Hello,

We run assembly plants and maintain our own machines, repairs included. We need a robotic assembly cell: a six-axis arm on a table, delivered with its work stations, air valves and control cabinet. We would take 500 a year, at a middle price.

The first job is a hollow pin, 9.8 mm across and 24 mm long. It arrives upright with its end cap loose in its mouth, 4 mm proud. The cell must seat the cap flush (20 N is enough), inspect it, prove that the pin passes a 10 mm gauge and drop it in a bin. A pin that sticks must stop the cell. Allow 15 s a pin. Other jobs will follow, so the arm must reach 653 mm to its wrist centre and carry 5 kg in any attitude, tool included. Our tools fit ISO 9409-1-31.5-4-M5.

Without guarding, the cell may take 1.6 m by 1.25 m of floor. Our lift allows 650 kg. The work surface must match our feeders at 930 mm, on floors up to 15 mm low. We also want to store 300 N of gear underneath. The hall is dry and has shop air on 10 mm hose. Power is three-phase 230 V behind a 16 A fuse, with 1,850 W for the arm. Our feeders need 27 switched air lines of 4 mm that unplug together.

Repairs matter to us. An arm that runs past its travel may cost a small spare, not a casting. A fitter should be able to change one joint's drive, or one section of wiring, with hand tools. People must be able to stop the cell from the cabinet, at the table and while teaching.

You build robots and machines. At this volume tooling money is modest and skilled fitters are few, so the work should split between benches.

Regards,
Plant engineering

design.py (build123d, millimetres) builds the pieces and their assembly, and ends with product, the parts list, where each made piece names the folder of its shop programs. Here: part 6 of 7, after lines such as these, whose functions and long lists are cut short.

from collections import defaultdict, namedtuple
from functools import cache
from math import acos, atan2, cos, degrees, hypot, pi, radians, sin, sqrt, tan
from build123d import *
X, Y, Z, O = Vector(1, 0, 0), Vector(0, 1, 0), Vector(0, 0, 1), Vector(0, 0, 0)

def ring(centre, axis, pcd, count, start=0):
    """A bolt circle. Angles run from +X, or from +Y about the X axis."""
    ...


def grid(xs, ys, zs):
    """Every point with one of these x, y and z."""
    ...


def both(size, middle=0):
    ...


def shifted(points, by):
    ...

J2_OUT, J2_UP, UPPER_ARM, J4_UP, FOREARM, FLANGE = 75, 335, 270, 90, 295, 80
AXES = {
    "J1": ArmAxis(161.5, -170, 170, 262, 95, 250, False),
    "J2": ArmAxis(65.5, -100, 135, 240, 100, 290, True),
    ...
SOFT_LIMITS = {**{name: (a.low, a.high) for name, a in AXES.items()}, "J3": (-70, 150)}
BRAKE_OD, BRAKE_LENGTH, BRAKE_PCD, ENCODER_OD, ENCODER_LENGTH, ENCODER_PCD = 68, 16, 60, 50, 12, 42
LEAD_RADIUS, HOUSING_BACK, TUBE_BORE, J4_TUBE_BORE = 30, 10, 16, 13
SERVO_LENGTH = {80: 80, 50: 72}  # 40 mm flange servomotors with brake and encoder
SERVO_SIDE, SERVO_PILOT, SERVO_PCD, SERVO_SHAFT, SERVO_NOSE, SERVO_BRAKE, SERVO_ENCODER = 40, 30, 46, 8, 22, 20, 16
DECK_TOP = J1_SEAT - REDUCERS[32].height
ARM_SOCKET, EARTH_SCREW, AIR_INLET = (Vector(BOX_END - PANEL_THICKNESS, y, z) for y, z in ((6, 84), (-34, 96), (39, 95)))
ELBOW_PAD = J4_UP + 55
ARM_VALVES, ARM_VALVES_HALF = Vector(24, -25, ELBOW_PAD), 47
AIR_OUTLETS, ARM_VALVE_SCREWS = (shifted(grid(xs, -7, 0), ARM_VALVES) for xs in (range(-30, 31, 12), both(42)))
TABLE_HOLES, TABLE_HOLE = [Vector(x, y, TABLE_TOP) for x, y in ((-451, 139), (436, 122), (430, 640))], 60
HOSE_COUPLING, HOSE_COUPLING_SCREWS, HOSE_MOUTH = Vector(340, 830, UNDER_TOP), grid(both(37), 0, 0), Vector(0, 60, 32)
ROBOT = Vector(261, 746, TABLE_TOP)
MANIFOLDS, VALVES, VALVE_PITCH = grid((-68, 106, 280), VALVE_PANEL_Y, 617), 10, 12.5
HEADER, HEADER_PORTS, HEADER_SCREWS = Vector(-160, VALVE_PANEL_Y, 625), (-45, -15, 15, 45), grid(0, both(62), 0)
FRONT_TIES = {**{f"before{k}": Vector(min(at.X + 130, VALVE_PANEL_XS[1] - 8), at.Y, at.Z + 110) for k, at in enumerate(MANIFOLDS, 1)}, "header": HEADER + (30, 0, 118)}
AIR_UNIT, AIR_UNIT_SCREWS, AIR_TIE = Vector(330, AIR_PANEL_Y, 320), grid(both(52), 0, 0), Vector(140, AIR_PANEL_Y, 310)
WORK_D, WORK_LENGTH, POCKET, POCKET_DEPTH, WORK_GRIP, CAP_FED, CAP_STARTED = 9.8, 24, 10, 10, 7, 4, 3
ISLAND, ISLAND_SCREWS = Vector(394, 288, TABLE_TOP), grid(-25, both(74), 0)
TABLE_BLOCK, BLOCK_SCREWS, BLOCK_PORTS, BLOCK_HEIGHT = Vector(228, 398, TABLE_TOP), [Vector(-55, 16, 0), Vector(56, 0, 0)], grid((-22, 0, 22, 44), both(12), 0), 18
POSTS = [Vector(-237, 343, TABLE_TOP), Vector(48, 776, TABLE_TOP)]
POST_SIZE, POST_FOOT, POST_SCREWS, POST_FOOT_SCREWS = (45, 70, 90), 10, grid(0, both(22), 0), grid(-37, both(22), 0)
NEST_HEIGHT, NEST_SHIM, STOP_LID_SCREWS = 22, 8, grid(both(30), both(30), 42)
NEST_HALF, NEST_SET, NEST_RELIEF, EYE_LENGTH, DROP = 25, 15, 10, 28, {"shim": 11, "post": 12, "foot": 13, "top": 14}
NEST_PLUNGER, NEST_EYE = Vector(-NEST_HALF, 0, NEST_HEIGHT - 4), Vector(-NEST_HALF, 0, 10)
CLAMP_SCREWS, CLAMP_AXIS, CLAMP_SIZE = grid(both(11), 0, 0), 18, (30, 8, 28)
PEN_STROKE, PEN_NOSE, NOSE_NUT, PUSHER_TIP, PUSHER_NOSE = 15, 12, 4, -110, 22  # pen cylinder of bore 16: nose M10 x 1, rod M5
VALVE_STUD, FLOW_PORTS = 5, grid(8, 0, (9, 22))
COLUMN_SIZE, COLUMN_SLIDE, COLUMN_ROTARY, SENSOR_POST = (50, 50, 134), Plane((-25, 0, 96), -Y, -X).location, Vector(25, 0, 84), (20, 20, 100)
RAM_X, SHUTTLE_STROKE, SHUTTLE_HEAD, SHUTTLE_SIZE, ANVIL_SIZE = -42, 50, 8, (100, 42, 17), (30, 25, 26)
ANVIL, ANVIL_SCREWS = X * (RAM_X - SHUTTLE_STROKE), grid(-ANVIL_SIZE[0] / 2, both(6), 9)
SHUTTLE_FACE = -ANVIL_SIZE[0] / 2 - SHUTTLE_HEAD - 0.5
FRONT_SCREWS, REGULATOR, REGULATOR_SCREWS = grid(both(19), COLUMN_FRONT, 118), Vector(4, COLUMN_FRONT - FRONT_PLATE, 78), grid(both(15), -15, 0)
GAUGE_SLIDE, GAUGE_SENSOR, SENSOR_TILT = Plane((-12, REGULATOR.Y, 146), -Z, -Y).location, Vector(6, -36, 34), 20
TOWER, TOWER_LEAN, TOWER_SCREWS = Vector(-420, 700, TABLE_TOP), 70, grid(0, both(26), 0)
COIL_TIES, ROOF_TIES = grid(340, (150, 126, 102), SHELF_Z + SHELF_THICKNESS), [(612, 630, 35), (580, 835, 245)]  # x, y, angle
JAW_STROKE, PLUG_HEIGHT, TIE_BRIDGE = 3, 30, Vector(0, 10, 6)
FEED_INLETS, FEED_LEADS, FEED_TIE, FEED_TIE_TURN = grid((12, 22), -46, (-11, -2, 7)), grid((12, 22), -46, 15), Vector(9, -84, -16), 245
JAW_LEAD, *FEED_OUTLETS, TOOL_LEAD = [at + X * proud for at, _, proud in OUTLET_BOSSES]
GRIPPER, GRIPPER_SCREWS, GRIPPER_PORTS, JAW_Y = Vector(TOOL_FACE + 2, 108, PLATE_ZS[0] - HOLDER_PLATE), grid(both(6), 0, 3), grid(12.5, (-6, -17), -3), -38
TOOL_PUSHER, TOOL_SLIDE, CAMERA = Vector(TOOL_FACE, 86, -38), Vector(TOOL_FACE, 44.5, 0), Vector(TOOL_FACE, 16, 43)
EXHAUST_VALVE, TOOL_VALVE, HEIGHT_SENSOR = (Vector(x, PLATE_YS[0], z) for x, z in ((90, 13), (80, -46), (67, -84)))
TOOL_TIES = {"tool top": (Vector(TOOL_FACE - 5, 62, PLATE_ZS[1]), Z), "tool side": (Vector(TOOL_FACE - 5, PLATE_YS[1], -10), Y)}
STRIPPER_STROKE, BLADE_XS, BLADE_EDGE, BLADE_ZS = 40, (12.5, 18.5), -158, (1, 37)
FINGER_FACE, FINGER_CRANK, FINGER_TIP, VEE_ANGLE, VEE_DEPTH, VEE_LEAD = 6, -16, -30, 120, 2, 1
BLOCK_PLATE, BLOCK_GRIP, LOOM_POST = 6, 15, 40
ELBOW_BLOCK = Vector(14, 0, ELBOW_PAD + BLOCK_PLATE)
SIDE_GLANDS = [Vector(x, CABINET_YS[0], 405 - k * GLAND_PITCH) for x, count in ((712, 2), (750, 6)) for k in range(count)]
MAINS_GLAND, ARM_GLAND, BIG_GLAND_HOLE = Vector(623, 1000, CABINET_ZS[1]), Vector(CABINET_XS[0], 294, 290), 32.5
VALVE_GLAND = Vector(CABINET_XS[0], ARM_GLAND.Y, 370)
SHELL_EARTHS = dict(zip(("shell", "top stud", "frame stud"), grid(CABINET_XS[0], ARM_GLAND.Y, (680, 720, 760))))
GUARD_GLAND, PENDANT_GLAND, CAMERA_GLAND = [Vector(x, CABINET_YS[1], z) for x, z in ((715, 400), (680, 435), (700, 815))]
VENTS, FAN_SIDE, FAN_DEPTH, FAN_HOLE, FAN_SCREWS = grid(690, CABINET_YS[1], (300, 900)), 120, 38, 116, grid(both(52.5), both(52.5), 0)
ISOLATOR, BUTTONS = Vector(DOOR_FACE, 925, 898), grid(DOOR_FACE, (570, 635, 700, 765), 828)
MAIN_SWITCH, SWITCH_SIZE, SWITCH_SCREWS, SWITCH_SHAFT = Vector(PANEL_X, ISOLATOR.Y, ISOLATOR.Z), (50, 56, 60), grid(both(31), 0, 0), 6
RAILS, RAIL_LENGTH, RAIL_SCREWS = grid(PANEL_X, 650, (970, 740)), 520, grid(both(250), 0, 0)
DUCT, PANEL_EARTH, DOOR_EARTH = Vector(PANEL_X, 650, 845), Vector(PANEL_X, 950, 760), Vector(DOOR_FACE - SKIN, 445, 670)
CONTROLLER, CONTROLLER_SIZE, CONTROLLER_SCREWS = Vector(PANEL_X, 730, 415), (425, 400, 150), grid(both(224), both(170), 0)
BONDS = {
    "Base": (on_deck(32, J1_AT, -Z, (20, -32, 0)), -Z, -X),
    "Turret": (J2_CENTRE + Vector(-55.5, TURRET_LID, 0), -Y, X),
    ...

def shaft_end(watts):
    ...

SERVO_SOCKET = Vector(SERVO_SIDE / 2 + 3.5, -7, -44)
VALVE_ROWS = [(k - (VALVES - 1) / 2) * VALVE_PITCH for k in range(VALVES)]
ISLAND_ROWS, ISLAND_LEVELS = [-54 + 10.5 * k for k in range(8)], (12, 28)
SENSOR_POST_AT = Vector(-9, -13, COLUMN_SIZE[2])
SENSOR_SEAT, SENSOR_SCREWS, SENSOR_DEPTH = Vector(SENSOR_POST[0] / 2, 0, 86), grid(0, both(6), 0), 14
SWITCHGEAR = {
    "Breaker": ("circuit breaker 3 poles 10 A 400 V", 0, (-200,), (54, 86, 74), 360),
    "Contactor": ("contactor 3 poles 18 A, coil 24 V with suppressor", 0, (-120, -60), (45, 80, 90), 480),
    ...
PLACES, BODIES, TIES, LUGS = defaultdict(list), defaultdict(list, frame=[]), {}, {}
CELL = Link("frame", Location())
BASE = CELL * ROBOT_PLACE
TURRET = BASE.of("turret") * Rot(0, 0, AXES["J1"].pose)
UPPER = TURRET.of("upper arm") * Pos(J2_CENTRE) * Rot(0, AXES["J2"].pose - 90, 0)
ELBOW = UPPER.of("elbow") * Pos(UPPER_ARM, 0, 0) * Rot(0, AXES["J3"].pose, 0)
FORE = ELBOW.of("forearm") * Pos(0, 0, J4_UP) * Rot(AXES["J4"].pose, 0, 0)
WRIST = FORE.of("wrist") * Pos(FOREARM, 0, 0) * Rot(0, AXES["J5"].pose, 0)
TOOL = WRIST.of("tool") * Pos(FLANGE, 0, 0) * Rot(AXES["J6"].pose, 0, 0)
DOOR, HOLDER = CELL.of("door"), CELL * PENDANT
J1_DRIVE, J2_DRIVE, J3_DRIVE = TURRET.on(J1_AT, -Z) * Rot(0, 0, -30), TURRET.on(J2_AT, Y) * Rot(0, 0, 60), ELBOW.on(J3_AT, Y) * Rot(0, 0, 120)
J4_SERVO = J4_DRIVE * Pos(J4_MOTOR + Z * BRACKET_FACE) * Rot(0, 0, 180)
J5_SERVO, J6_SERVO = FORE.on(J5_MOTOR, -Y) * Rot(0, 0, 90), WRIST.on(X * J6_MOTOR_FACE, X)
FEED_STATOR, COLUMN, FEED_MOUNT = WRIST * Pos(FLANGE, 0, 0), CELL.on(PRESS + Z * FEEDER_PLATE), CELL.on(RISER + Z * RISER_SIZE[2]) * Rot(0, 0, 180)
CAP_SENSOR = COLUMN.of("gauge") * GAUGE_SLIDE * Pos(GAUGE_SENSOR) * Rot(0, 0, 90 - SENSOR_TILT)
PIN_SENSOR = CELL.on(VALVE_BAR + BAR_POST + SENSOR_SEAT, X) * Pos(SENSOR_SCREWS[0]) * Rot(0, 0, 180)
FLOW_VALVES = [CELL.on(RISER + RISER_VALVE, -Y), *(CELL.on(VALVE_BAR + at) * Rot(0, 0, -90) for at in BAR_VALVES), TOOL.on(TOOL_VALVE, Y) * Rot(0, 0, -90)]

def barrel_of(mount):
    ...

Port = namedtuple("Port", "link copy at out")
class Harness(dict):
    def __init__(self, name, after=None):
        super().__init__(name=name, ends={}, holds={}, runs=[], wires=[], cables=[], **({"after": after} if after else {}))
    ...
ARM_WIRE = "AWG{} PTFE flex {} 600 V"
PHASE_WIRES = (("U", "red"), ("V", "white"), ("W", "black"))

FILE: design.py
ENCODER_WIRES = ((1, "+5V", "red", 0.08), (2, "GND", "black", 0.08), (5, "VB", "orange", 0.001))  # pin, net, colour, the most that one encoder takes
SERIAL_CORES = ((3, "SD_P", "green"), (4, "SD_N", "grey"), (6, "SCREEN", "black"))
WRIST_PLUG, WRIST_ENCODER = Vector(198, 4, -31), Vector(182, 4, -31)
CAMERA_PLUG = Vector(20, -52, ELBOW_PAD + 22)


def serial_line(h, a, b, from_a=0, from_b=0):
    cores = [[net, str(from_a + pin), str(from_b + pin), colour, 0.02] for pin, net, colour in SERIAL_CORES]
    h["cables"].append({"kind": "2x0.08 screened twisted pair robot cable", "d": 2.2, "from": a, "to": b, "cores": cores})


# The arm's wiring is three harnesses, each finished and tested on the bench. They part under the J2 cover and under the J4 cover, and every
# plug passes the cable tube of its axis, one behind the other; those of the forearm also pass the J4 motor bracket and belt. Through the
# axes the fine-stranded wires lie loose and greased, so that each twists by itself; they are tied with the axis in the middle of its range,
# and a half turn round each axis keeps the twist under 450 degrees a metre
MOTOR_WIRES = {1: (22, 2.6), 2: (22, 2.6), 3: (24, 1.6), 4: (26, 0.9), 5: (26, 0.9), 6: (26, 0.7)}  # AWG, amps
BOND_WIRE = ARM_WIRE.format(20, "green-yellow")
SHOULDER_PLUGS = {"power34": ("Micro-Fit 2x4", 138, 27), "power56": ("Micro-Fit 2x4", 138, 42), "brakes": ("Micro-Fit 2x3", 148, 41),
                  "coils": ("DF11 2x4", 148, 28), "serial": ("DF11 2x3", 148, 16), "union": ("fitting", 156, 34)}  # kind, y, z
ELBOW_PLUGS = {"power5": ("Micro-Fit 2x3", 14, 54), "power6": ("Micro-Fit 2x3", 25, 54), "data": ("DF11 2x3", 14, 68), "ground": ("Micro-Fit 2x1", 25, 68)}
SHOULDER_PART, ELBOW_PART, TAGGED = -16, 5, {"keyed": "numbered tags"}


def inline_plugs(h, link, plugs, x, out, other):
    for key, (kind, y, z) in plugs.items():
        h.end(key, link, None, kind, (x, y, z), out, Z, mates=f"{other}.{key}", body=link.body, **TAGGED)


def drive_leads(h, k, drive, watts, stator):
    back, rise = drive * Pos(0, 0, shaft_end(watts)), -8 * (k == 2)
    h.end(f"motor{k}", back, stator, "Micro-Fit 2x2", (LEAD_RADIUS, 0, ENCODER_LENGTH), -Z, Y, **TAGGED)
    h.end(f"encoder{k}", back, f"Encoder-{k}", "DF11 2x6", (19, 0, -3), -Z, Y, **TAGGED)
    h.run(f"J{k}", f"motor{k}", (8, 44, rise - 20), (28, 16, -16), on=back)
    h.run(f"J{k}", f"encoder{k}", (6, 40, rise - 28), (18, 14, -28), on=back)
    if AXES[f"J{k}"].brake:
        h.end(f"brake{k}", back, f"Brake-{k - 1}", "JST XH 2", (26, 15, ENCODER_LENGTH), -Z, Y, **TAGGED)
        h.run(f"J{k}", f"brake{k}", (6, 44, rise - 14), (24, 22, -8), on=back)


def servo_plugs(h, k, link):
    h.end(f"motor{k}", link, f"Servo stator 80 W-{k - 3}", "Micro-Fit 2x3", SERVO_SOCKET, -Z, Y, **TAGGED)
    h.end(f"encoder{k}", link, f"Servo encoder 80 W-{k - 3}", "DF11 2x6", (SERVO_SIDE / 2, 6, 9 - SERVO_LENGTH[80]), X, Y, **TAGGED)


def motor_wires(h, k, a, b, from_a=0, from_b=0):
    """Three phases and the motor's own earth core."""
    size, amps = MOTOR_WIRES[k]
    for pin, (phase, colour) in enumerate(PHASE_WIRES, 1):
        h.chain(f"{phase}{k}", [f"{a}.{from_a + pin}", f"{b}.{from_b + pin}"], ARM_WIRE.format(size, colour), amps)
    h.chain("PE", [f"{a}.{from_a + 4}", f"{b}.{from_b + 4}"], ARM_WIRE.format(size, "green-yellow"), 0)


def brake_wire(h, k, a, b):
    h.chain(f"BRAKE{k}", [a, b], ARM_WIRE.format(28, "yellow"), 0.3)


def brake_return(h, brakes, *pins):
    h.chain("BRAKE_0V", pins, ARM_WIRE.format(26, "blue"), round(0.3 * brakes, 1))


def encoder_line(h, k, a, b):
    """On the way to the encoder of axis k. Each encoder passes the line on from its second row of pins."""
    row = 6 if a.startswith("encoder") else 0
    serial_line(h, a, b, row)
    for pin, net, colour, amps in ENCODER_WIRES:
        size = 28 if net == "VB" else 22 if k < 6 else 26
        h.chain(net, [f"{a}.{row + pin}", f"{b}.{pin}"], ARM_WIRE.format(size, colour), round(amps * (7 - k), 3))


def valve_wires(h, a, b, from_a=0):
    for pin in range(1, 8):
        h.chain(f"VALVE{pin - 1}", [f"{a}.{from_a + pin}", f"{b}.{pin}"], ARM_WIRE.format(28, "violet"), 0.1)


def bond_spur(h, k, casting, at, along):
    """A welded splice in the earth line, and one wire from it to the casting: the line doesn't depend on the screw."""
    link = LUGS[casting][1]
    h["ends"][f"splice{k}"] = {"by": "splice", "at": link.point(at), "along": link.way(along), "body": link.body}
    h.lug(f"bond{k}", casting, BONDS[casting][2])
    h.chain("PE", [f"splice{k}.1", f"bond{k}.1"], BOND_WIRE, 0)


def arm_harness():
    """From the socket through J1 and J2 to the shoulder."""
    h = Harness("Arm harness", TIES["cheek"][0])
    for key, d in (("base", 9.6), ("J1", 9.6), ("J2", 9), ("shoulder", 8.6)):
        h.tie(key, d)
    h.cluster("socket", BASE, "Arm socket-1", "solder", ARM_SOCKET + X * 10, X, 47, 3)
    h.lug("earth", "Connector panel", -Z)
    h.lug("bond1", "Base", BONDS["Base"][2])
    h.end("inlet", BASE, "Air inlet-1", "fitting", AIR_INLET + X * 14, X)
    h["ends"].update(line={"board": "Backup board-1", "ref": "J1"}, bus={"board": "Backup board-1", "ref": "J2"})
    bond_spur(h, 2, "Turret", (28, -45, 368), Z)
    bond_spur(h, 3, "Upper arm", (-30, 140, -44), X)
    inline_plugs(h, UPPER, SHOULDER_PLUGS, SHOULDER_PART, -X, "Elbow harness")
    # These loops let the panel come out far enough to change the cells
    h.run("base", "socket", (42, -42, 80), (10, -62, 50), (-20, -55, 75), (-35, -25, 108), (-88, 0, 104), on=BASE, cover="ties")
    h.run("base", "earth", (46, -40, 70), (20, -58, 28), (-30, -62, 32), (-60, -54, 58), (-85, -50, 60), (-108, -34, 60), on=BASE)
    h.run("base", "inlet", (40, -40, 66), (15, -20, 30), (25, 35, 30), (0, 66, 64), (-45, 50, 108), (-88, 38, 102), on=BASE)
    for end, sign in (("line", -1), ("bus", 1)):
        h.run("base", end, (42, -26, 72), (28, -12, 48), (10, 24 * sign, 46), (-4, 25 * sign, 72), (-28, 23 * sign, 77), on=BASE)
    h.run("base", "bond1", (42, -30, 95), (0, -40, 125), on=BASE)
    h.run("base", "J1", (40, 34, 85), (8, 48, 88), (-20, 32, 94), (-16, 8, 106), (-2, 0, 130), (0, 0, DECK_TOP), (0, 0, 296), on=BASE)
    h.run("J1", "J2")
    h.run("J2", "shoulder", (-14, -62, -20), (12, -78, -26), (30, -88, -2), (18, -86, 18), (3, -68, 7), (0, -40, 0), (0, 116, 0), (-9, 136, -9), on=UPPER)
    h.run("J2", "bond2")
    h.run("J2", "splice2")
    h.run("shoulder", "splice3", (-50, 140, -28), on=UPPER)
    h.run("splice3", "bond3")
    for key, (_, y, z) in SHOULDER_PLUGS.items():
        h.run("shoulder", key, (-52, y - 4, -6), (-46, y, z - 14), on=UPPER)
    for k, drive in ((1, J1_DRIVE), (2, J2_DRIVE)):
        drive_leads(h, k, drive, 400, f"Stator 400 W-{k}")

    for k, (end, first) in enumerate((("motor1", 0), ("motor2", 0), ("power34", 0), ("power34", 4), ("power56", 0), ("power56", 4)), 1):
        motor_wires(h, k, "socket", end, 4 * k - 4, first)
    brake_return(h, 5, "socket.25", "brake2.2", "brakes.5")
    for k in range(2, 7):
        brake_wire(h, k, f"socket.{24 + k}", "brake2.1" if k == 2 else f"brakes.{k - 2}")
    for pin, (net, size, colour, amps) in {1: ("+5V", 22, "red", 0.5), 2: ("GND", 22, "black", 0.5), 5: ("+5V", 28, "pink", 0), 7: ("GND", 28, "brown", 0)}.items():
        h.chain(net, [f"socket.{30 + pin}", f"line.{pin}"], ARM_WIRE.format(size, colour), amps)  # the thin pair senses
    serial_line(h, "socket", "line", 30)
    for k, ends in enumerate((("bus", "encoder1"), ("encoder1", "encoder2"), ("encoder2", "serial")), 1):
        encoder_line(h, k, *ends)
    valve_wires(h, "socket", "coils", 37)
    for pins in (["socket.45", "earth.1"], ["socket.46", "bond1.1"], ["socket.47", "splice2.1", "splice3.1", "brakes.6"]):
        h.chain("PE", pins, BOND_WIRE, 0)
    h.hose(4, "inlet", "union", "blue")
    return h


def elbow_harness():
    """From the shoulder through the upper arm and J3 to the elbow."""
    h = Harness("Elbow harness", TIES["cheek"][0])
    for key in ("upper", "elbow", "J3"):
        h.tie(key, 8.6)
    inline_plugs(h, UPPER, SHOULDER_PLUGS, SHOULDER_PART, X, "Arm harness")
    inline_plugs(h, ELBOW, ELBOW_PLUGS, ELBOW_PART, X, "Forearm harness")
    bond_spur(h, 4, "Elbow", (-36, -40, 58), -Z)
    servo_plugs(h, 4, J4_SERVO)
    h.end("valves", ELBOW, "Arm valves-1", "JST GH 7", ARM_VALVES + (-40, 0, -12), -Z, Y, **TAGGED)
    h.end("air", ELBOW, "Arm valves-1", "fitting", ARM_VALVES + (39, 0, -12), -Z)
    for key in SHOULDER_PLUGS:
        h.run("upper", key)
    h.run("upper", "elbow", (72, 124, 14), (160, 118, -14), (215, 124, -30), on=UPPER, cover="braid")
    h.run("elbow", "J3", (284, 138, -32), (304, 141, -10), (297, 141, 16), (278, 133, 17), (271, 112, 3), (UPPER_ARM, 95, 0), (UPPER_ARM, -22, 0), on=UPPER)
    drive_leads(h, 3, J3_DRIVE, 200, "Stator 200 W-1")
    h.run("J3", "bond4")
    h.run("J3", "splice4")
    h.run("J3", "motor4", (-28, -30, 85), (-15, -2, 118), on=ELBOW)
    h.run("J3", "encoder4", (-20, -38, 80), (0, -26, 104), on=ELBOW)
    h.run("J3", "valves", (-38, -30, 75), (-30, -25, 105), on=ELBOW)
    h.run("J3", "air", (-8, -40, 66), (45, -34, 62), (62, -27, 100), on=ELBOW)
    for key, (_, y, z) in ELBOW_PLUGS.items():
        h.run("J3", key, (-22, -34, z - 4), (10, -22, z), (y + 20, -6, z), on=ELBOW)

    for k, (plug, first, end) in enumerate((("power34", 0, "motor3"), ("power34", 4, "motor4"), ("power56", 0, "power5"), ("power56", 4, "power6")), 3):
        motor_wires(h, k, plug, end, first)
        brake_wire(h, k, f"brakes.{k - 2}", "brake3.1" if k == 3 else f"{end}.5")
    brake_return(h, 4, "brakes.5", "brake3.2", "motor4.6", "power5.6", "power6.6")
    for k, ends in enumerate((("serial", "encoder3"), ("encoder3", "encoder4"), ("encoder4", "data")), 3):
        encoder_line(h, k, *ends)
    valve_wires(h, "coils", "valves")
    h.chain("PE", ["brakes.6", "splice4.1", "ground.1"], BOND_WIRE, 0)
    h.hose(4, "union", "air", "blue")
    return h


def forearm_harness():
    """From the elbow's rear along the whole J4 axis into the forearm."""
    h = Harness("Forearm harness", TIES["cheek"][0])
    for key in ("tail", "forearm"):
        h.tie(key, 5.6)
    inline_plugs(h, ELBOW, ELBOW_PLUGS, ELBOW_PART, -X, "Elbow harness")
    servo_plugs(h, 5, J5_SERVO)
    h.lug("bond5", "Forearm", BONDS["Forearm"][2])
    h.end("motor6", FORE, None, "Micro-Fit 2x3", WRIST_PLUG, -Y, X, mates="Wrist lead.power", body=FORE.body, **TAGGED)
    h.end("encoder6", FORE, None, "PicoBlade 6", WRIST_ENCODER, -Y, X, mates="Wrist lead.encoder", body=FORE.body, **TAGGED)
    for key in ELBOW_PLUGS:
        h.run("tail", key)
    turn = [(-72, 16, 54), (-84, -10, 58), (-88, -32, 80), (-90, -24, 106), (-86, -4, 104)]
    h.run("tail", "forearm", *turn, *grid((-62, 0, 80, 120, 145), 0, J4_UP), (158, 8, J4_UP - 4), (163, 27, J4_UP - 6), on=ELBOW)
    h.run("forearm", "bond5", (156, 24, 30), (160, -4, 24), (158, -22, 2), on=FORE)
    h.run("forearm", "motor5", (170, 42, 32), (192, 42, 28), on=FORE)
    h.run("forearm", "encoder5", (166, 40, 32), (178, 41, 35), on=FORE)
    h.run("forearm", "motor6", (158, 24, 30), (164, -8, 10), (165, -20, -24), (188, -24, -31), on=FORE)
    h.run("forearm", "encoder6", (160, 24, 28), (165, 0, 6), (166, -10, -24), (176, -14, -31), on=FORE)

    for k, start in ((5, "data"), (6, "encoder5")):
        motor_wires(h, k, f"power{k}", f"motor{k}")
        brake_wire(h, k, f"power{k}.5", f"motor{k}.5")
        brake_return(h, 1, f"power{k}.6", f"motor{k}.6")
        encoder_line(h, k, start, f"encoder{k}")
    h.chain("PE", ["ground.1", "bond5.1"], BOND_WIRE, 0)
    return h


def wrist_lead():
    """The J6 motor's own wires pass through the lined journal of J5, and lie in its cap as a spiral that winds and unwinds"""
    h = Harness("Wrist lead", TIES["cheek"][0])
    h.cluster("motor", WRIST, "Servo stator 50 W-1", "lead", Y * SERVO_SIDE / 2, Y, 12, 1.1)
    h.end("power", FORE, None, "Micro-Fit 2x3", WRIST_PLUG, Y, X, mates="Forearm harness.motor6", body=FORE.body, fitted_in_place=True)
    h.end("encoder", FORE, None, "PicoBlade 6", WRIST_ENCODER, Y, X, mates="Forearm harness.encoder6", body=FORE.body, fitted_in_place=True)
    h.tie("cheek", 4.2)
    h.run("cheek", "power", (214, 43, -26), (200, 36, -31), on=FORE)
    h.run("cheek", "encoder", (212, 46, -24), (186, 40, -31), on=FORE)
    spiral = [Vector(FOREARM + (31 - 3 * k) * cos((k - 2) * pi / 3), 46.5 - k * 0.7, (31 - 3 * k) * sin((k - 2) * pi / 3)) for k in range(6)]
    h.run("cheek", "motor", (256, 45, -14), *spiral, (FOREARM - 2, 37, 0), on=FORE)
    for pin, (net, colour, amps) in enumerate([*((f"{phase}6", colour, 0.7) for phase, colour in PHASE_WIRES), ("PE", "green-yellow", 0),
                                               ("BRAKE6", "yellow", 0.3), ("BRAKE_0V", "blue", 0.3)], 1):
        h.chain(net, [f"power.{pin}", f"motor.{6 + pin}"], ARM_WIRE.format(26, colour), amps)
    for pin, net, colour, amps in ENCODER_WIRES:
        h.chain(net, [f"encoder.{pin}", f"motor.{pin}"], ARM_WIRE.format(28, colour), amps)
    serial_line(h, "encoder", "motor")
    return h


def camera_cable(h, a, b, d):
    h["cables"].append({"kind": "screened twisted pair robot cable", "d": d, "from": a, "to": b, "amps": 0.2})


def sensor_plugs(h, link, block, targets, colours):
    """A cable from each plug of a distribution block. The end switches on the air units are left out but for their leads"""
    for k, (port, target, colour) in enumerate(zip(BLOCK_PORTS, targets, colours), 1):
        h.end(f"plug{k}", link, f"Distribution block-{block}", "M12 4", port + Z * (BLOCK_HEIGHT + PLUG_HEIGHT), Z,
              drawn=f"Sensor plug-{8 * block - 8 + k}", keyed="numbered tags")
        h.cable(f"{colour} flex sensor cable", 3, f"plug{k}", target)


def cylinder_ports(mount, k):
    return [Port(barrel_of(mount), f"Air cylinder-{k}", at, -Y) for at in ((0, -9, 7), (0, -5, 74))]


def band_lead(h, mount, k):
    h.end("switches", barrel_of(mount), f"Switch band-{k}", "lead", (-13, -3, 38), -Y)


def flow_ports(k):
    return [Port(FLOW_VALVES[k - 1], f"Flow valve-{k}", at, X) for at in FLOW_PORTS]


def jumper(name, colour, start, end, link, *points):
    """One hose between two units."""
    h = Harness(name)
    h.port("near", start)
    h.port("far", end)
    h.run("near", "far", *points, on=link)
    h.hose(4, "near", "far", colour)
    return h


def tool_loom():
    """Hoses and sensor cables from the elbow to the feed-through: a loop over J4, and a bow that swings beside the fork with J5."""
    h, block = Harness("Tool loom"), ELBOW.on(ELBOW_BLOCK)
    for key in ("plate", "crest", "wrist"):
        h.tie(key, 17)
    sensor_plugs(h, block, 2, ["signals"] * 8, ["black"] * 8)
    for k, port in enumerate(BLOCK_PORTS, 1):
        h.run("plate", f"plug{k}", (62, port.Y / 3, 62), (port.X + 8, port.Y, 68), on=block)
    h.run("plate", "crest", (150, -14, 120), (192, -55, 122), (175, -112, 118), (115, -122, 100), (82, -72, 80), (108, -22, 68), on=FORE, cover="braid")
    h.run("crest", "wrist", (208, -78, 64), (250, -146, 68), (300, -150, 72), on=FORE, cover="braid")
    for key, at in zip(("signals", "video"), FEED_LEADS):
        h.end(key, FEED_STATOR, "Feed-through stator-1", "lead", at, -Y)
        h.run("wrist", key)
    for k, (at, inlet) in enumerate(zip(AIR_OUTLETS, FEED_INLETS), 1):
        h.end(f"outlet{k}", ELBOW, "Arm valves-1", "fitting", at + Z * (BLOCK_PLATE + 10), Z)
        h.end(f"inlet{k}", FEED_STATOR, "Feed-through stator-1", "fitting", inlet, -Y)
        h.run("plate", f"outlet{k}", (58, -22, 62), (at.X - 4, at.Y, 52), on=block)
        h.run("wrist", f"inlet{k}")
        h.hose(4, f"outlet{k}", f"inlet{k}")
    h.end("inline", ELBOW, None, "M8 4", CAMERA_PLUG, X, mates="Cell loom.inline", body=ELBOW.body)
    h.run("plate", "inline", (66, -48, 175), (58, -20, 200), on=ELBOW)
    camera_cable(h, "video", "inline", 3)
    return h


ROTOR_PORTS = [Port(TOOL, "Feed-through rotor-1", at, X) for at in FEED_OUTLETS]


def gripper_loom():
    """From the feed-through round the edge of the tool plate."""
    h, grip = Harness("Gripper loom"), TOOL.on(GRIPPER, X)
    for key in TOOL_TIES:
        h.tie(key, 8)
    h.run("tool top", "tool side", (49, 108, 62), (49, 130, 28), on=TOOL, cover="ties")
    for k, port in enumerate(GRIPPER_PORTS):
        h.port(f"outlet{k}", ROTOR_PORTS[k])
        h.end(f"gripper{k}", grip, f"Speed controller-{k + 1}", "fitting", port + X * 22, X)
        h.run("tool top", f"outlet{k}", (49, 5, 70), (56, -20 - 6 * k, 60), (68, -22 - 8 * k, 36 - 6 * k), on=TOOL)
        h.run("tool side", f"gripper{k}", (47, 142 + 4 * k, -36), (44, 160 + 6 * k, -54 - 6 * k), on=TOOL)
        h.hose(4, f"outlet{k}", f"gripper{k}")
    h.end("rotor", TOOL, "Feed-through rotor-1", "lead", JAW_LEAD, X)
    h.end("jaws", grip, "Gripper body-1", "lead", (0, -10, 12), Z)
    h.run("tool top", "rotor", (49, 10, 69), (54, -10, 60), (62, -9, 40), on=TOOL)
    h.run("tool side", "jaws", (58, 126, -42), (76, 113, -64), on=TOOL)
    h.cable("black flex sensor cable", 3, "rotor", "jaws")
    return h


def tool_cables():
    h = Harness("Tool cables")
    h.end("rotor", TOOL, "Feed-through rotor-1", "lead", TOOL_LEAD, X)
    h.hold("breakout", TOOL, TOOL_LEAD + X * 11, X)
    h.run("breakout", "rotor")
    band_lead(h, TOOL.on(TOOL_PUSHER, X), 2)
    h.end("stroke", TOOL.on(TOOL_SLIDE, X), "Stripper slide-1", "lead", (0, 12, 34), Z)
    h.end("camera", TOOL.on(CAMERA, X), "Camera-1", "lead", (0, -14.5, 18), -Y)
    h.end("height", TOOL.on(HEIGHT_SENSOR, Y), "Height sensor-1", "lead", (7, 0, SENSOR_DEPTH), Z)
    for end, *points in (("switches", (98, 22, -22), (106, 56, -6), (88, 72, 4)), ("stroke", (94, 16, -18), (100, 36, 4)), ("camera", (86, 9, -14), (68, 15, 6)),
                         ("height", (98, 12, -44), (92, 10, -74), (76, -6, -84))):
        h.run("breakout", end, *points, on=TOOL)
        if end == "camera":
            camera_cable(h, "rotor", end, 3)
        else:
            h.cable("grey flex sensor cable", 3, "rotor", end)
    return h


def tool_hoses():
    """The stripper plate comes down slowly through its flow valve, and lifts at once through its exhaust valve."""
    front, back = cylinder_ports(TOOL.on(TOOL_PUSHER, X), 2)
    down, up = (Port(TOOL.on(TOOL_SLIDE, X), "Stripper slide-1", (x, -19, 34), Z) for x in (5, -5))
    exhaust = [Port(TOOL.on(EXHAUST_VALVE, Y), "Exhaust valve-1", out * 8 + Z * 9, out) for out in (X, Y)]
    inlet, outlet = flow_ports(4)
    return [jumper("Flow valve hose", "grey", ROTOR_PORTS[2], outlet, TOOL, (68, -24, -6)),
            jumper("Exhaust valve hose", "black", ROTOR_PORTS[3], exhaust[0], TOOL, (66, -14, -14), (95, -8, -18), (120, -20, -4), (114, -30, 12)),
            jumper("Stripper down hose", "grey", exhaust[1], down, TOOL, (104, -30, -30), (108, -10, -90), (106, 24, -108), (106, 50, -80), (100, 50, -30)),
            jumper("Stripper up hose", "grey", inlet, up, TOOL, (86, -26, -16), (102, -8, -6), (108, 24, -16)),
            jumper("Pusher down hose", "grey", ROTOR_PORTS[4], back, TOOL, (66, -6, -20), (92, 22, 4), (102, 58, 26), (90, 84, 39)),
            jumper("Pusher up hose", "black", ROTOR_PORTS[5], front, TOOL, (62, 2, -38), (84, 24, -56), (102, 60, -60), (98, 84, -36))]


def island_port(h, key, row, level):
    h.end(key, CELL.on(ISLAND), "Valve island-1", "fitting", (-45, ISLAND_ROWS[row], ISLAND_LEVELS[level]), -X)


RAM_PORTS = [Port(COLUMN * COLUMN_SLIDE, "Slide table-1", (12, y, 26), X) for y in (-6, -18)]
SHUTTLE_TAIL = COLUMN.on(ANVIL + X * (SHUTTLE_FACE - SHUTTLE_SIZE[0]))
REGULATOR_PORTS = [Port(COLUMN.on(REGULATOR, -Y), "Regulator-1", (x, -8, 20), Z) for x in (6, -6)]


def station_loom():
    """From the valve island and the sensor block on the table to press, nest and feeder. Shuttle and turnover have two switches on one plug."""
    h, block, rotary = Harness("Station loom"), CELL.on(TABLE_BLOCK), COLUMN.on(COLUMN_ROTARY, X)
    sensor_plugs(h, block, 1, ["switches", "eye", "nest", "shuttle", "stroke", "cap", "turn", "pin"], ["black"] * 3 + ["orange"] * 5)
    for key, d in (("fan", 11), ("press", 21), ("hoses", 18), ("gutter", 7)):
        h.tie(key, d)
    for k, port in enumerate(BLOCK_PORTS, 1):
        h.run("fan", f"plug{k}", (port.X + 12, -48, 16), (port.X + 22, port.Y / 2 - 30, 55), (port.X + 8, port.Y - 8, 74), on=block)
    h.run("press", "fan", (146, 362, 944), (168, 350, 941), cover="sleeve")
    h.run("press", "hoses", (146, 350, 966), (172, 296, 955), cover="ties")
    h.end("eye", COLUMN.on(SENSOR_POST_AT + SENSOR_SEAT, X), "Photo sensor-1", "lead", (0, -13, 7), -Y)
    h.end("stroke", COLUMN * COLUMN_SLIDE, "Slide table-1", "lead", (12, 10, 26), X)
    h.end("turn", rotary, "Rotary actuator-1", "lead", (-13, 0, 24), -X)
    h.end("cap", CAP_SENSOR, "Spot sensor-2", "lead", (19, 0, 7), X)
    h.end("pin", PIN_SENSOR, "Spot sensor-1", "lead", (19, 0, 7), X)
    band_lead(h, FEED_MOUNT, 1)
    h.end("shuttle", SHUTTLE_TAIL, "Shuttle-1", "lead", (0, -17, 9), -X)
    h.end("nest", CELL.on(POSTS[0] + Z * (POST_FOOT + POST_SIZE[2] + NEST_SHIM)), "Nest sensor-1", "lead", (-POCKET / 2 - 1 - EYE_LENGTH, 0, NEST_EYE.Z), -X)
    for end, *points in (("eye", (20, -90, 36), (74, -84, 80), (84, -50, 150), (40, -20, 184)), ("stroke", (-10, -96, 40), (-44, -84, 94), (-51, -50, 106)),
                         ("turn", (12, -88, 32), (32, -66, 62), (44, -38, 82)), ("cap", (4, -92, 40), (-2, -80, 105)), ("pin", (22, -98, 42), (64, -104, 96))):
        h.run("press", end, *points, on=COLUMN)
    h.run("press", "gutter", (110, 438, 940), (50, 442, 936), cover="ties")
    for end, *points in (("switches", (-110, 456, 934), (-260, 450, 960), (-335, 400, 1025)), ("shuttle", (-100, 470, 936), (-122, 496, 946)),
                         ("nest", (-120, 440, 945), (-230, 405, 945), (-272, 385, 990), (-290, 356, 1040))):
        h.run("gutter", end, *points)
    # Each hose: its valve on the island, its size, its port, and its way about the column
    hoses = {"regulator": (2, 0, 6, REGULATOR_PORTS[0], (8, -92, 36)), "ram": (2, 1, 4, RAM_PORTS[1], (-16, -100, 30), (-48, -88, 70)),
             "rotary0": (3, 0, 6, Port(rotary, "Rotary actuator-1", (0, -21, 18), -Y), (30, -92, 14), (74, -74, 16), (66, -34, 16), (46, -6, 32)),
             "rotary1": (3, 1, 6, Port(rotary, "Rotary actuator-1", (0, -21, 30), -Y), (32, -96, 22), (82, -76, 22), (78, -34, 20), (58, -6, 34)),
             "shuttle0": (4, 0, 6, flow_ports(2)[1], (-20, -100, 18), (-62, -102, 48)), "shuttle1": (4, 1, 6, flow_ports(3)[1], (-4, -100, 26), (-26, -94, 54)),
             **{f"gauge{k}": (5, k, 4, Port(COLUMN * GAUGE_SLIDE, "Slide table-2", (-6, 45, 9 + 14 * k), Y), (30, -100 - 5 * k, 36), (92 + 6 * k, -90, 90), (88 + 6 * k, -56 - 8 * k, 140))
                for k in (0, 1)}}
    for key, (row, level, d, port, *points) in hoses.items():
        h.port(key, port)
        island_port(h, f"{key} port", row, level)
        h.run("press", key, *points, on=COLUMN)
        h.run("hoses", f"{key} port")
        h.hose(d, f"{key} port", key)
    return h


def station_hoses():
    out, back = (Port(SHUTTLE_TAIL, "Shuttle-1", (0, y, 9), -X) for y in (-4, 8))
    return [jumper("Ram hose", "black", REGULATOR_PORTS[1], RAM_PORTS[0], COLUMN, (-12, -82, 78), (-42, -82, 90)),
            jumper("Shuttle out hose", "black", flow_ports(2)[0], out, COLUMN, (-86, -90, 38), (-130, -68, 14), (-220, -48, 8), (-246, -22, 9)),
            jumper("Shuttle back hose", "black", flow_ports(3)[0], back, COLUMN, (-48, -88, 34), (-130, -76, 18), (-226, -54, 12), (-256, -16, 10)),
            jumper("Feed pusher hose", "grey", flow_ports(1)[1], cylinder_ports(FEED_MOUNT, 1)[0], CELL, (-334, 382, 985), (-346, 404, 1022))]


def switchgear(name, copy=0):
    """Its frame on the rail, and its sizes."""
    _, rail_number, xs, sizes, _ = SWITCHGEAR[name]
    return CELL.on(RAILS[rail_number], X) * Pos(xs[copy], 0, 0), sizes


def signals(name, count):
    return [f"{name}{k}" for k in range(1, count + 1)]


INPUTS = {"block": signals("TABLE_SENSOR", 9), "elbow": signals("TOOL_SENSOR", 8)}
COILS = {f"valves{k}": signals(f"MANIFOLD{k}_", VALVES) for k in (1, 2, 3)}
ISLAND_COILS, LAMPS = signals("ISLAND", len(ISLAND_ROWS)), ["GREEN", "AMBER", "RED"]
# The field cables: where each goes, its colour, and its cores. Two cores and two pins share the return of each manifold
FIELD = [("stop", "black", ["STOP1B", "STOP1C", "STOP2B", "STOP2C"]), ("tower", "grey", [*LAMPS, "0V"]), ("block", "grey", [*INPUTS["block"], "+24V", "0V"]),
         ("island", "white", [*ISLAND_COILS, "0V", "0V"]), *((key, colour, [*COILS[key], "0V", "0V"]) for key, colour in zip(COILS, ("grey", "grey", "white"))),
         ("elbow", "black", [*INPUTS["elbow"], "+24V", "0V"])]


def cell_loom():
    """The eight cables from the cabinet's side, and the hoses under the table."""
    h, (row, (_, _, depth)), hole = Harness("Cell loom"), switchgear("Terminal row"), TABLE_HOLES[1]
    for key, d in (("bunch", 28), ("riser", 28), ("under", 20)):
        h.tie(key, d)
    h.hold("over", CELL, hole - Z * 18, Z)  # in the grommet
    h.run("bunch", "riser", cover="ties")
    h.run("riser", "under", (515, 108, 705), (452, 106, 770), cover="ties")
    h.run("under", "over")
    for k, (at, (target, colour, cores)) in enumerate(zip(SIDE_GLANDS, FIELD), 1):
        h.end(f"socket{k}", row, "Terminal row-1", "M12 12", (21 * k - 94.5, 0, depth), Z, fitted_in_place=True, keyed="numbered tags")
        h.hold(f"gland{k}", CELL, at - Y * 16, Y, by=f"Gland-{k}")
        h.run(f"gland{k}", f"socket{k}", at + (0, 45 + 10 * k, 25), (at.X, 350 + 14 * k, 560), row.point(21 * k - 94.5, -30, 140))
        h.run("bunch", f"gland{k}", (566, 112, 310), (598, 140, 210 - 7 * k), (665, 170, 190 - 11 * k), (at.X - 5, 180, at.Z - 75), at + (2, -58, -14))
        loads = 0 if "+24V" in cores or "0V" not in cores else cores.index("0V")
        h.cable(f"{len(cores)}x0.34 {colour} flex control cable", 8, f"socket{k}", target, cores, 0.2, loads)
    manifold_branch(h)
    table_branch(h)
    rear_branch(h)
    return h


def manifold_branch(h):
    """The manifolds' cables pass behind their panel, and their hoses in front of it."""
    behind, before, header = "riser", "under", CELL.on(HEADER, -Y)
    h.end("line", CELL.on(HOSE_COUPLING, -Z), "Hose coupling-1", "fitting", HOSE_MOUTH, Y)  # they fan out to their ports under its hood
    for k, at in reversed(list(enumerate(MANIFOLDS, 1))):
        link = CELL.on(at, -Y)
        if k > 1:
            h.tie(f"behind{k}", 8 + 3 * k)
            h.run(behind, f"behind{k}", *([(515, 165, 700), (455, 230, 650)] if k == 3 else []))
            behind = f"behind{k}"
        h.end(f"valves{k}", link, f"Manifold-{k}", "D-sub 25", (0, -142, 33), -Y, drawn=f"Multipole plug-{k}", keyed="numbered tags")
        h.run(behind, f"valves{k}", (58, -30, -20), (48, -110, -14), (44, -168, 2), (16, -186, 26), on=link)
        h.tie(f"before{k}", 18 + 3 * k)
        h.end(f"supply{k}", link, f"Manifold-{k}", "fitting", (43, 69, 22), X)
        h.run(before, f"before{k}", *([(465, 150, 750)] if k == 3 else []), cover="ties")
        h.run(f"before{k}", f"supply{k}", *shifted([(38, -30, 0), (36, -48, -36), (-5, -34, -44)], FRONT_TIES[f"before{k}"]))
        before = f"before{k}"
        for n, y in enumerate(VALVE_ROWS[1:], 1):
            h.end(f"port{k}{n}", link, f"Port strip-{k}", "fitting", (55, y, 24), X)
            h.run(before, f"port{k}{n}", (98 - 2 * n, 100, 22 + 5 * (n % 3)), (94 - 2 * n, y + 24, 22 + 5 * (n % 3)), on=link)
            h.hose(4, f"port{k}{n}", "line")
    for key, d in (("line1", 25), ("line2", 25), ("header", 20)):
        h.tie(key, d)
    h.run("before3", "line1", (445, 235, 755), (400, 330, 830), cover="ties")
    h.run("line1", "line2", cover="ties")
    h.run("line2", "line", cover="ties")
    h.run(before, "header", cover="ties")
    for k, (y, end) in enumerate(zip(HEADER_PORTS, ("supply1", "supply2", "supply3", "air")), 1):
        h.end(f"header{k}", header, "Air header-1", "fitting", (-26, y, 12), -X)
        h.run("header", f"header{k}", (-35, 116, 16), (5 * k - 78, y + 36, 14), on=header)
        h.hose(8, f"header{k}", end)

def table_branch(h):
    island = CELL.on(ISLAND)
    h.tie("middle", 16)
    h.tie("left", 14)
    h.tie("far", 14)
    h.end("island", island, "Valve island-1", "D-sub 25", (8, 52, 102), Z, drawn="Multipole plug-4", keyed="numbered tags")
    h.end("air", island, "Valve island-1", "fitting", (-39, -68, 20), -X)
    h.end("block", CELL.on(TABLE_BLOCK), "Distribution block-1", "lead", (-48, -4, BLOCK_HEIGHT + 22), Z)
    h.end("tower", CELL.on(TOWER), "Tower foot-1", "lead", (16, 0, 13), X)
    h.run("over", "island", (446, 160, 942), (458, 260, 936), (462, 370, 965), (452, 385, 1030), (418, 358, 1062))
    h.run("over", "air", (400, 112, 948), (320, 112, 936), (295, 180, 940))
    h.run("over", "middle", (405, 150, 958), (300, 205, 950))
    h.run("middle", "block", (138, 262, 940), (146, 345, 950), (158, 378, 1000))
    h.run("middle", "left", cover="ties")
    h.run("left", "far", (-70, 225, 938), (-125, 285, 938), cover="ties")
    h.run("far", "tower", (-180, 490, 936), (-290, 680, 936))
    manifold = CELL.on(MANIFOLDS[2], -Y)
    for k, (end, port, *points) in enumerate((("front", flow_ports(1)[0], (-205, 430, 940), (-290, 405, 955)),
                                              ("back", cylinder_ports(FEED_MOUNT, 1)[1], (-200, 462, 945), (-300, 478, 1000), (-362, 420, 1020), (-366, 362, 1018)))):
        h.port(end, port)
        h.end(f"feed{k}", manifold, "Port strip-3", "fitting", (55, VALVE_ROWS[0], 24 - 14 * k), X)
        h.run("before3", f"feed{k}", (100, 100, 24 - 10 * k), (98, VALVE_ROWS[0] + 24, 24 - 12 * k), on=manifold)
        h.run("far", end, *points)
        h.hose(4, f"feed{k}", end, "grey")


def rear_branch(h):
    """To the stop button, and round the outside of the arm to its sensor block."""
    h.hold("rear hole", CELL, TABLE_HOLES[2] + (17, -4, -8), Z)  # in the grommet
    for key, d in (("side", 14), ("rear", 11), ("hip", 20), ("lobe", 20)):
        h.tie(key, d)
    h.end("stop", CELL.on(POSTS[1] + Z * (POST_FOOT + POST_SIZE[2])), "Stop box-1", "lead", (0, 52, 22), Y)  # it goes on to the contact block
    h.end("elbow", ELBOW.on(ELBOW_BLOCK), "Distribution block-2", "lead", (-48, -4, BLOCK_HEIGHT + 22), Z)
    h.run("riser", "side", (515, 190, 740), (470, 300, 790), (420, 400, 875), cover="ties")
    h.run("side", "rear hole", (414, 510, 880), (430, 565, 835), (443, 612, 828), (447, 635, 858), (447, 636, 895))
    hank = [Vector(x - 7 * k, 935 + 10 * k, z - 12 * k) for k in range(3) for x, z in ((420, 1040), (455, 1150), (500, 1185), (508, 1110), (470, 1010))]
    h.run("rear hole", "stop", (447, 660, 970), (440, 740, 950), (430, 900, 950), *hank, (400, 990, 936), (200, 990, 936), (60, 900, 1020))
    h.run("rear hole", "rear", (452, 660, 968), (462, 740, 945), (500, 930, 936), (480, 1020, 938))
    h.run("rear", "hip", (355, 990, 945), (345, 920, 955), (290, 875, 985), (190, 870, 1060), (95, 820, 1160), (45, 730, 1270), (70, 640, 1330))
    h.run("hip", "lobe", (45, -128, 255), (130, -124, 250), (247, -112, 348), on=TURRET, cover="conduit 14")
    h.run("lobe", "elbow", (-36, -85, 90), (-40, -55, 195), on=ELBOW)
    vision, (_, _, depth) = switchgear("Vision controller")
    h.end("inline", ELBOW, None, "M8 4", CAMERA_PLUG, -X, mates="Tool loom.inline", body=ELBOW.body)
    h.end("vision", vision, "Vision controller-1", "M8 4", (10, 12, depth), Z, fitted_in_place=True)
    h.hold("camera gland", CELL, CAMERA_GLAND + Y * 16, Y, by="Small gland-1")
    h.run("lobe", "inline", (-42, -88, 85), (-50, -66, 145), on=ELBOW)
    h.run("rear", "camera gland", (480, 1034, 936), (545, 1090, 925), (670, 1105, 850))
    h.run("camera gland", "vision", (715, 960, 820), (755, 860, 900), (750, 780, 975))
    camera_cable(h, "inline", "vision", 4)


def air_supply():
    h = Harness("Air supply")
    for key, z in (("main", 44), ("branch", 24)):
        h.end(key, CELL.on(AIR_UNIT, -Y), "Air unit-1", "fitting", (-42, 0, z), -X)
    for key, d in (("rise", 13), ("main1", 10), ("main2", 10), ("spur", 4), ("inlet", 4)):
        h.tie(key, d)
    h.run("rise", "main")
    h.run("rise", "branch")
    h.end("header", CELL.on(HEADER, -Y), "Air header-1", "fitting", (0, 88, 12), Y)
    h.end("arm", BASE, "Air inlet-1", "fitting", AIR_INLET - X * 16, -X)
    h.run("rise", "main1", (50, 970, 370), (15, 945, 600), (0, 915, 820))
    h.run("main1", "main2")
    h.run("main2", "header", (-150, 305, 890), (-200, 235, 872), (-192, 192, 830), (-165, 196, 775))
    h.run("rise", "spur", (100, 970, 370), (220, 940, 650), (385, 890, 860))
    h.run("spur", "inlet", (408, 700, 880), (408, 650, 880), (410, 630, 935), (392, 596, 945))
    h.run("inlet", "arm", (260, 582, 938), (228, 575, 960), (222, 572, 1000), (222, 577, 1017), (222, 588, 1024))
    h.hose(10, "main", "header")
    h.hose(4, "branch", "arm")
    return h


def shop_air():
    h = Harness("Shop air")
    h.end("unit", CELL.on(AIR_UNIT, -Y), "Air unit-1", "fitting", (42, 0, 34), X)
    h.end("main", CELL, None, "open", (448, 1090, 310), -Y)
    h.run("unit", "main", (435, 975, 318))
    h.hose(10, "main", "unit")
    return h


def dump_valve_cable():
    h, (link, (width, _, _)) = Harness("Dump valve cable"), switchgear("Terminal row")
    h.end("row", link, "Terminal row-1", "ferrule", (-width / 2, 0, 22), -X, Y, pitch=8)
    h.end("valve", CELL.on(AIR_UNIT, -Y), "Air unit-1", "lead", (-21, 45, 52), Z, X)
    h.hold("gland", CELL, VALVE_GLAND - X * 16, X, by="Gland-9")
    h.run("gland", "row", (620, 296, 400), (615, 310, 680))
    h.run("gland", "valve", (500, 330, 360), (505, 560, 250), (420, 800, 280))
    h.cable("2x1 black flex control cable", 8, "row", "valve", ["DUMP", "0V"], 0.2)
    return h


def guard_cable():
    """To the switch of the guard that is set up on site. Until that is wired and shut, the cell does not run by itself"""
    h, (link, (_, height, _)) = Harness("Guard cable"), switchgear("Safety relay")
    h.end("relay", link, "Safety relay-1", "ferrule", (0, -height / 2, 68), -Y, X, pitch=6)
    h.end("guard", CELL, None, "open", GUARD_GLAND + (70, 55, -180), Z)
    h.hold("gland", CELL, GUARD_GLAND + Y * 16, Y, by="Gland-10")
    h.run("gland", "relay", (712, 985, 430), (670, 975, 600), (650, 920, 635), (648, 660, 630))
    h.run("gland", "guard", GUARD_GLAND + (40, 62, -40))
    h.cable("4x0.75 yellow flex control cable", 8, "relay", "guard", ["GUARD1A", "GUARD1B", "GUARD2A", "GUARD2B"], 0.05)
    return h


def pendant_cable():
    """Its length hangs in a hank under the holder"""
    h = Harness("Pendant cable")
    h.end("controller", CELL.on(CONTROLLER, X), "Robot controller-1", "M12 12", (180, CONTROLLER_SIZE[1] / 2, 120), Y, fitted_in_place=True)
    h.end("pendant", HOLDER, "Teach pendant-1", "lead", (0, 0, 30), -Y)
    h.hold("gland", CELL, PENDANT_GLAND + Y * 16, Y, by="Gland-11")
    h.run("gland", "controller", (682, 1000, 465), (705, 1000, 680), (702, 955, 735))
    hank = [Vector(600 + 80 * cos(k * pi / 3), 1112 - 2.4 * k, 300 - 150 * sin(k * pi / 3)) for k in range(16)]
    h.run("gland", "pendant", (682, 1100, 405), *hank, (600, 1072, 430))
    h.cable("black screened robot cable", 8, "controller", "pendant", amps=0.4)
    return h


def patch_leads():
    """Ethernet from the logic controller to the robot controller and to the vision controller"""
    (logic, (_, _, depth)), (vision, (_, _, deep)) = switchgear("Logic controller"), switchgear("Vision controller")
    leads = [Harness("Robot link"), Harness("Vision link")]
    leads[0].end("far", CELL.on(CONTROLLER, X), "Robot controller-1", "RJ45", (60, CONTROLLER_SIZE[1] / 2, 125), Y, X)
    leads[1].end("far", vision, "Vision controller-1", "RJ45", (-10, -12, deep), Z, X)
    for h, x, point in zip(leads, both(18), ((745, 735, 705), (745, 730, 850))):
        h.end("logic", logic, "Logic controller-1", "RJ45", (x, 0, depth), Z, X, keyed="numbered tags")
        h.run("logic", "far", point)
        h.cable("Cat6 patch lead", 4.5, "logic", "far", amps=0.02)
    return leads


def card_cables():
    """A plugged cable from the terminal row to each card, below the rail and away from the mains"""
    (row, (_, height, _)), outputs = switchgear("Terminal row"), [*sum(COILS.values(), []), *ISLAND_COILS, "DUMP", *LAMPS]
    cards = (("Input card", 0, sum(INPUTS.values(), [])), ("Output card", 0, outputs[:25]), ("Output card", 1, outputs[25:]))
    for k, (name, copy, nets) in enumerate(cards):
        h, (card, (_, tall, _)) = Harness(f"Card cable {k + 1}"), switchgear(name, copy)
        h.end("row", row, "Terminal row-1", "D-sub 25", (57 * (1 - k), -height / 2, 19), -Y, X, keyed="numbered tags")
        h.end("card", card, f"{name}-{copy + 1}", "D-sub 25", (0, -tall / 2, 32), -Y, Z, keyed="numbered tags")
        h.run("row", "card", *grid((105 - 57 * k, 235 + 35 * k), -104 - 6 * k, 14 + 12 * k), on=row)
        h.cable(f"{len(nets)}x0.14 grey flex control cable", 7.5, "row", "card", nets, 0.2 if k else 0.01)
        yield h


def earth_straps():
    """From two studs of the cabinet to the frame and to the top, on bare metal"""
    straps = []
    for name, leaves, arrives, points in (("frame", Z, Y, [(535, 294, 808), (465, 292, 812), (447, 280, 870)]),
                                          ("top", Y, -Y, [(535, 335, 730), (462, 335, 800), (447, 330, 880)])):
        h = Harness(f"{name.title()} earth strap")
        h.lug("cabinet", f"{name} stud outside", leaves)
        h.lug("far", name, arrives)
        h.run("cabinet", "far", *points)
        h.chain("PE", ["cabinet.1", "far.1"], "4 mm2 flex green-yellow", 0)
        straps.append(h)
    return straps


def arm_cable():
    """Its spare length lies on the cabinet and on the shelf."""
    h = Harness("Arm cable")
    h.end("arm", BASE, "Arm socket-1", "heavy-duty", ARM_SOCKET - X * 80, -X, drawn="Arm plug-1", amps=7.5)
    h.end("controller", CELL.on(CONTROLLER, X), "Robot controller-1", "heavy-duty", (-CONTROLLER_SIZE[0] / 2 - 30, -60, 75), -X, Y, fitted_in_place=True, amps=7.5)
    h.hold("gland", CELL, ARM_GLAND - X * 16, X, by="Large gland-2")
    h.run("gland", "controller", (630, 320, 310))
    for key in ("coil0", "coil1", "coil2", "roof0", "roof1", "bend"):
        h.tie(key, 20)
    h.run("gland", "coil0", (420, 305, 280), (310, 325, 252), (235, 250, 249))
    for k in (1, 2):
        h.run(f"coil{k - 1}", f"coil{k}", *ring((COIL_TIES[k].X, 255, COIL_TIES[k].Z + 16), Z, 190 + 50 * k, 8, -45)[:7])
    h.run("coil2", "roof0", (470, 160, 250), (505, 300, 250), (470, 520, 380), (430, 630, 650), (420, 642, 915), (440, 590, 1020), (455, 480, 1010), (490, 400, 1000),
          (535, 440, 1060), (555, 560, 1084))
    h.run("roof0", "roof1", (700, 700, 1080), (745, 800, 1080), (700, 885, 1080), (630, 885, 1080))
    h.run("roof1", "bend", (530, 700, 1085), (485, 570, 1062), (440, 485, 1005))
    h.run("bend", "arm", (305, 447, 993), (265, 485, 1008))
    h.cable("black screened robot cable", 20, "controller", "arm", amps=2.6)
    return h


def mains_cable():
    h, (link, (_, height, _)) = Harness("Mains cable"), switchgear("Mains terminals")
    h.end("terminals", link, "Mains terminals-1", "ferrule", (-20, height / 2, 22), Y, X, pitch=6.2)
    h.end("supply", CELL, None, "open", (760, 1085, 500), Z)
    h.hold("gland", CELL, MAINS_GLAND + Z * 16, Z, by="Large gland-1")
    h.run("gland", "terminals", (640, 965, 985), (630, 900, 1035))
    h.run("gland", "supply", (640, 1000, 1125), (690, 1012, 1135), (750, 1062, 1075), (760, 1085, 900))
    h.cable("4x4 black rubber mains cable", 20, "supply", "terminals", ["L1", "L2", "L3", "PE"], 6)
    return h


def cabinet_wiring():
    """Through the duct, and over the hinge to the door's buttons. All of it is insulated for mains"""
    h, duct, controller = Harness("Cabinet wiring"), CELL.on(DUCT, X), CELL.on(CONTROLLER, X)
    # Terminals that look toward the duct: unit, copy, the duct's slot that they use, pins, and the place where their wires leave the bundle
    units = {"breaker": ("Breaker", 0, -200, 6, -220), "row": ("Terminal row", 0, -160, 8, -180), "k1": ("Contactor", 0, -120, 10, -140),
             "k2": ("Contactor", 1, -60, 10, -90), "relay": ("Safety relay", 0, -40, 10, -90), "contacts": ("Safety relay", 0, -20, 15, -45),
             "supply": ("Power supply", 0, 20, 8, 0), "logic": ("Logic controller", 0, 60, 2, 0), "vision": ("Vision controller", 0, 100, 2, 80),
             "inputs": ("Input card", 0, 120, 4, 80), "coils": ("Output card", 0, 160, 3, 135), "outputs": ("Output card", 1, 180, 3, 135),
             "protector": ("Circuit protector", 0, 140, 7, 80), "mains": ("Mains terminals", 0, 180, 3, 135),
             "earths": ("Mains terminals", 0, 200, 4, 180), "bonds": ("Mains terminals", 0, 220, 4, 180)}
    for key, d in (("wall", 11), ("hinge", 11), ("door0", 9.6), ("door1", 8.6), ("door2", 7.4), ("door3", 6)):
        h.tie(key, d)
    last = "wall"
    for x in sorted({unit[-1] for unit in units.values()}):
        h.hold(f"duct {x}", duct, (x, 0, 20), X)
        h.run(last, f"duct {x}", *([(735, 285, 950), (640, 330, 890)] if last == "wall" else []), cover="ties")
        last = f"duct {x}"
    for key, (name, copy, slot_x, count, x) in units.items():
        link, (_, height, _) = switchgear(name, copy)
        toward = Y if link.point(O).Z < DUCT.Z else -Y
        h.cluster(key, link, f"{name}-{copy + 1}", "ferrule", toward * height / 2 + Vector(DUCT.Y + slot_x - link.point(O).Y, 0, 22), toward, count, 5.5 if key in ("mains", "earths", "bonds", "breaker") else 4.5)
        h.run(f"duct {x}", key)
    first = "duct -220"
    h.cluster("isolator", CELL.on(MAIN_SWITCH, X), "Isolator switch-1", "ferrule", Vector(-SWITCH_SIZE[0] / 2, 12, 30), -X, 6, 7)
    h.run(last, "isolator", (602, 868, 872))
    h.lug("earth", "back panel", Z)
    h.run(last, "earth", (600, 920, 842))
    for name, at in SHELL_EARTHS.items():
        h.lug(name, name, Y)
        h.run(first, name, (600, 375, 835), (598, 345, at.Z + 35), (578, 318, at.Z + 3))
    h.end("fan", CELL.on(VENTS[0], Y), "Fan-1", "lead", (-30, -FAN_SIDE / 2, -20), -Y, X)
    h.run(last, "fan", (600, 935, 845), (615, 1010, 790), (630, 1015, 560), cover="twisted")
    h.end("controller", controller, "Robot controller-1", "pluggable 5.08 6", (-CONTROLLER_SIZE[0] / 2, 150, 40), -X, Y)
    h.run(first, "controller", (605, 375, 820), (630, 365, 740), (615, 375, 620), cover="ties")
    h.end("safety", controller, "Robot controller-1", "pluggable 3.81 12", (-CONTROLLER_SIZE[0] / 2, 150, 90), -X, Y)
    h.run(first, "safety", (620, 372, 825), (655, 368, 740), (665, 385, 610), cover="ties")
    h.run("wall", "hinge", (775, 285, 780), (800, 300, 715), cover="spiral")
    h.lug("door earth", "door", -Y)
    h.run("hinge", "door earth")
    last = "hinge"
    for k, (at, count) in enumerate(zip(BUTTONS, (2, 2, 2, 4))):
        h.cluster(f"switch{k}", DOOR, f"Contact block-{k + 2}", "ferrule", at + (-30, 0, -17), -Z, count, 6)
        h.run(last, f"door{k}", cover="ties")
        h.run(f"door{k}", f"switch{k}")
        last = f"door{k}"

    feed, power, control = "4 mm2 flex black 600 V", "1.5 mm2 flex black 600 V", "0.5 mm2 flex blue 600 V"
    earth = "1.5 mm2 flex green-yellow 600 V"
    for pin in (1, 2, 3):
        h.chain(f"L{pin}", [f"mains.{pin}", f"isolator.{pin}"], feed, 6)
        for stage, (a, b) in enumerate((("isolator", "breaker"), ("breaker", "k1"), ("k1", "k2"), ("k2", "controller")), 1):
            h.chain(f"{stage}L{pin}", [f"{a}.{pin + 3}", f"{b}.{pin}"], feed if b == "breaker" else power, 6)
    for pin, end in enumerate(("earth", *SHELL_EARTHS), 1):
        h.chain("PE", [f"earths.{pin}", f"{end}.1"], "4 mm2 flex green-yellow 600 V", 0)
    for pin, end in enumerate(("door earth.1", "supply.3", "controller.4"), 1):
        h.chain("PE", [f"bonds.{pin}", end], earth, 0)
    h.chain("0V>PE", ["supply.6", "bonds.4"], earth, 0)
    plus, minus = "0.75 mm2 flex blue 600 V", "0.75 mm2 flex white 600 V"
    h.chain("SUPPLY24", ["supply.4", "protector.1"], "2.5 mm2 flex blue 600 V", 11.4)
    h.chain("+24V", ["protector.2", "relay.1", "row.1", "switch0.1", "switch2.1"], plus, 2)
    h.chain("LOGIC24", ["protector.3", "logic.1", "vision.1", "outputs.2"], plus, 1.6)
    for k, (group, amps) in enumerate((("coils.1", 3.2), ("coils.2", 1.8), ("outputs.1", 2.8)), 1):
        h.chain(f"VALVES24_{k}", [f"protector.{3 + k}", f"contacts.{8 + 2 * k}"], plus, amps)
        h.chain(f"SAFE24_{k}", [f"contacts.{9 + 2 * k}", group], plus, amps)
    h.chain("0V", ["supply.5", "row.2"], "2.5 mm2 flex white 600 V", 9.7)
    h.chain("0V", ["supply.7", "relay.2", "k2.8", "k1.8"], minus, 0.7)
    h.chain("0V", ["supply.8", "logic.2", "vision.2", "protector.7", "inputs.4", "coils.3", "outputs.3"], minus, 1)
    h.chain("SAFE", ["contacts.9", "inputs.3"], control, 0.01)
    for k in (1, 2):
        h.chain(f"2L{k}", [f"breaker.{k + 3}", f"supply.{k}", f"controller.{4 + k}"], power, 2.4)
        loop = [f"relay.{2 * k + 1}", f"switch3.{2 * k - 1}", f"switch3.{2 * k}", f"row.{2 * k + 1}", f"row.{2 * k + 2}", f"safety.{2 * k + 7}", f"safety.{2 * k + 8}", f"relay.{2 * k + 2}"]
        for leg, pins in zip("ABCD", zip(loop[::2], loop[1::2])):  # through the buttons of door, table and pendant
            h.chain(f"STOP{k}{leg}", pins, control, 0.05)
        h.chain(f"COIL{k}", [f"relay.{6 + k}", f"k{k}.7"], control, 0.25)
        h.chain(f"BUTTON{k}", [f"switch{2 * k - 2}.2", f"inputs.{k}"], control, 0.01)
        h.chain(f"FAN{k}", [f"row.{6 + k}", f"fan.{k}"], control, 0.25)
    for pin, net in enumerate((f"{stop}_STOP{k}{leg}" for stop in ("EMERGENCY", "PROTECTIVE") for k in (1, 2) for leg in "AB"), 1):
        h.chain(net, [f"contacts.{pin}", f"safety.{pin}"], control, 0.02)
    for k, pins in enumerate((["relay.9", "k1.9"], ["k1.10", "k2.9"], ["k2.10", "switch1.1"], ["switch1.2", "relay.10"]), 1):
        h.chain(f"RESET{k}", pins, control, 0.05)
    return h


def harnesses():
    return [arm_harness(), elbow_harness(), forearm_harness(), wrist_lead(), tool_loom(), gripper_loom(), tool_cables(), *tool_hoses(), station_loom(),
            *station_hoses(), cell_loom(), shop_air(), air_supply(), dump_valve_cable(), arm_cable(), mains_cable(), cabinet_wiring(), *card_cables(), guard_cable(),
            pendant_cable(), *patch_leads(), *earth_straps()]


# ================================================================ Work
FINGERTIPS = GRIPPER + Z * (JAW_Y + FINGER_TIP)
PUSHER_POINT = TOOL_PUSHER + Vector(CLAMP_AXIS, 0, CLAMP_SIZE[1] / 2 + PUSHER_TIP)
BLADE_POINT = TOOL_SLIDE + Vector(sum(BLADE_ZS) / 2, sum(BLADE_XS) / 2, BLADE_EDGE)
JAW_SHUT = round(FINGER_FACE + VEE_DEPTH - WORK_D / 2 / sin(radians(VEE_ANGLE / 2)), 1)


def reach(spot, heading, point=FINGERTIPS):
    """The axes' values that bring a point of the tool to a spot, with the tool upright and its flange looking along this heading."""
    centre = spot - (Rot(0, 0, heading) * Pos(point + X * FLANGE)).position - ROBOT
    bearing, out, up = degrees(atan2(centre.Y, centre.X)), hypot(centre.X, centre.Y) - J2_OUT, centre.Z - J2_UP
    span, forearm = hypot(out, up), hypot(FOREARM, J4_UP)
    shoulder = degrees(atan2(out, up) - acos((span**2 + UPPER_ARM**2 - forearm**2) / (2 * span * UPPER_ARM)))
    elbow = degrees(acos((span**2 - UPPER_ARM**2 - forearm**2) / (2 * UPPER_ARM * forearm)) + atan2(J4_UP, FOREARM))
    wrist = Rot(0, 90 - shoulder - elbow, 0) * Rot(0, 0, heading - bearing)
    ahead = (wrist * Pos(X)).position
    roll, bend = degrees(atan2(-ahead.Y, ahead.Z)), -degrees(acos(ahead.X))
    left = (Rot(0, -bend, 0) * Rot(-roll, 0, 0) * wrist * Pos(Y)).position
    angles = (bearing + 270, shoulder, elbow, roll, bend, degrees(atan2(left.Z, left.Y)))
    assert all(low <= angle <= high for (low, high), angle in zip(SOFT_LIMITS.values(), angles)), "outside the controller's limits"
    return {name: round(angle - axis.pose, 2) for (name, axis), angle in zip(AXES.items(), angles)}
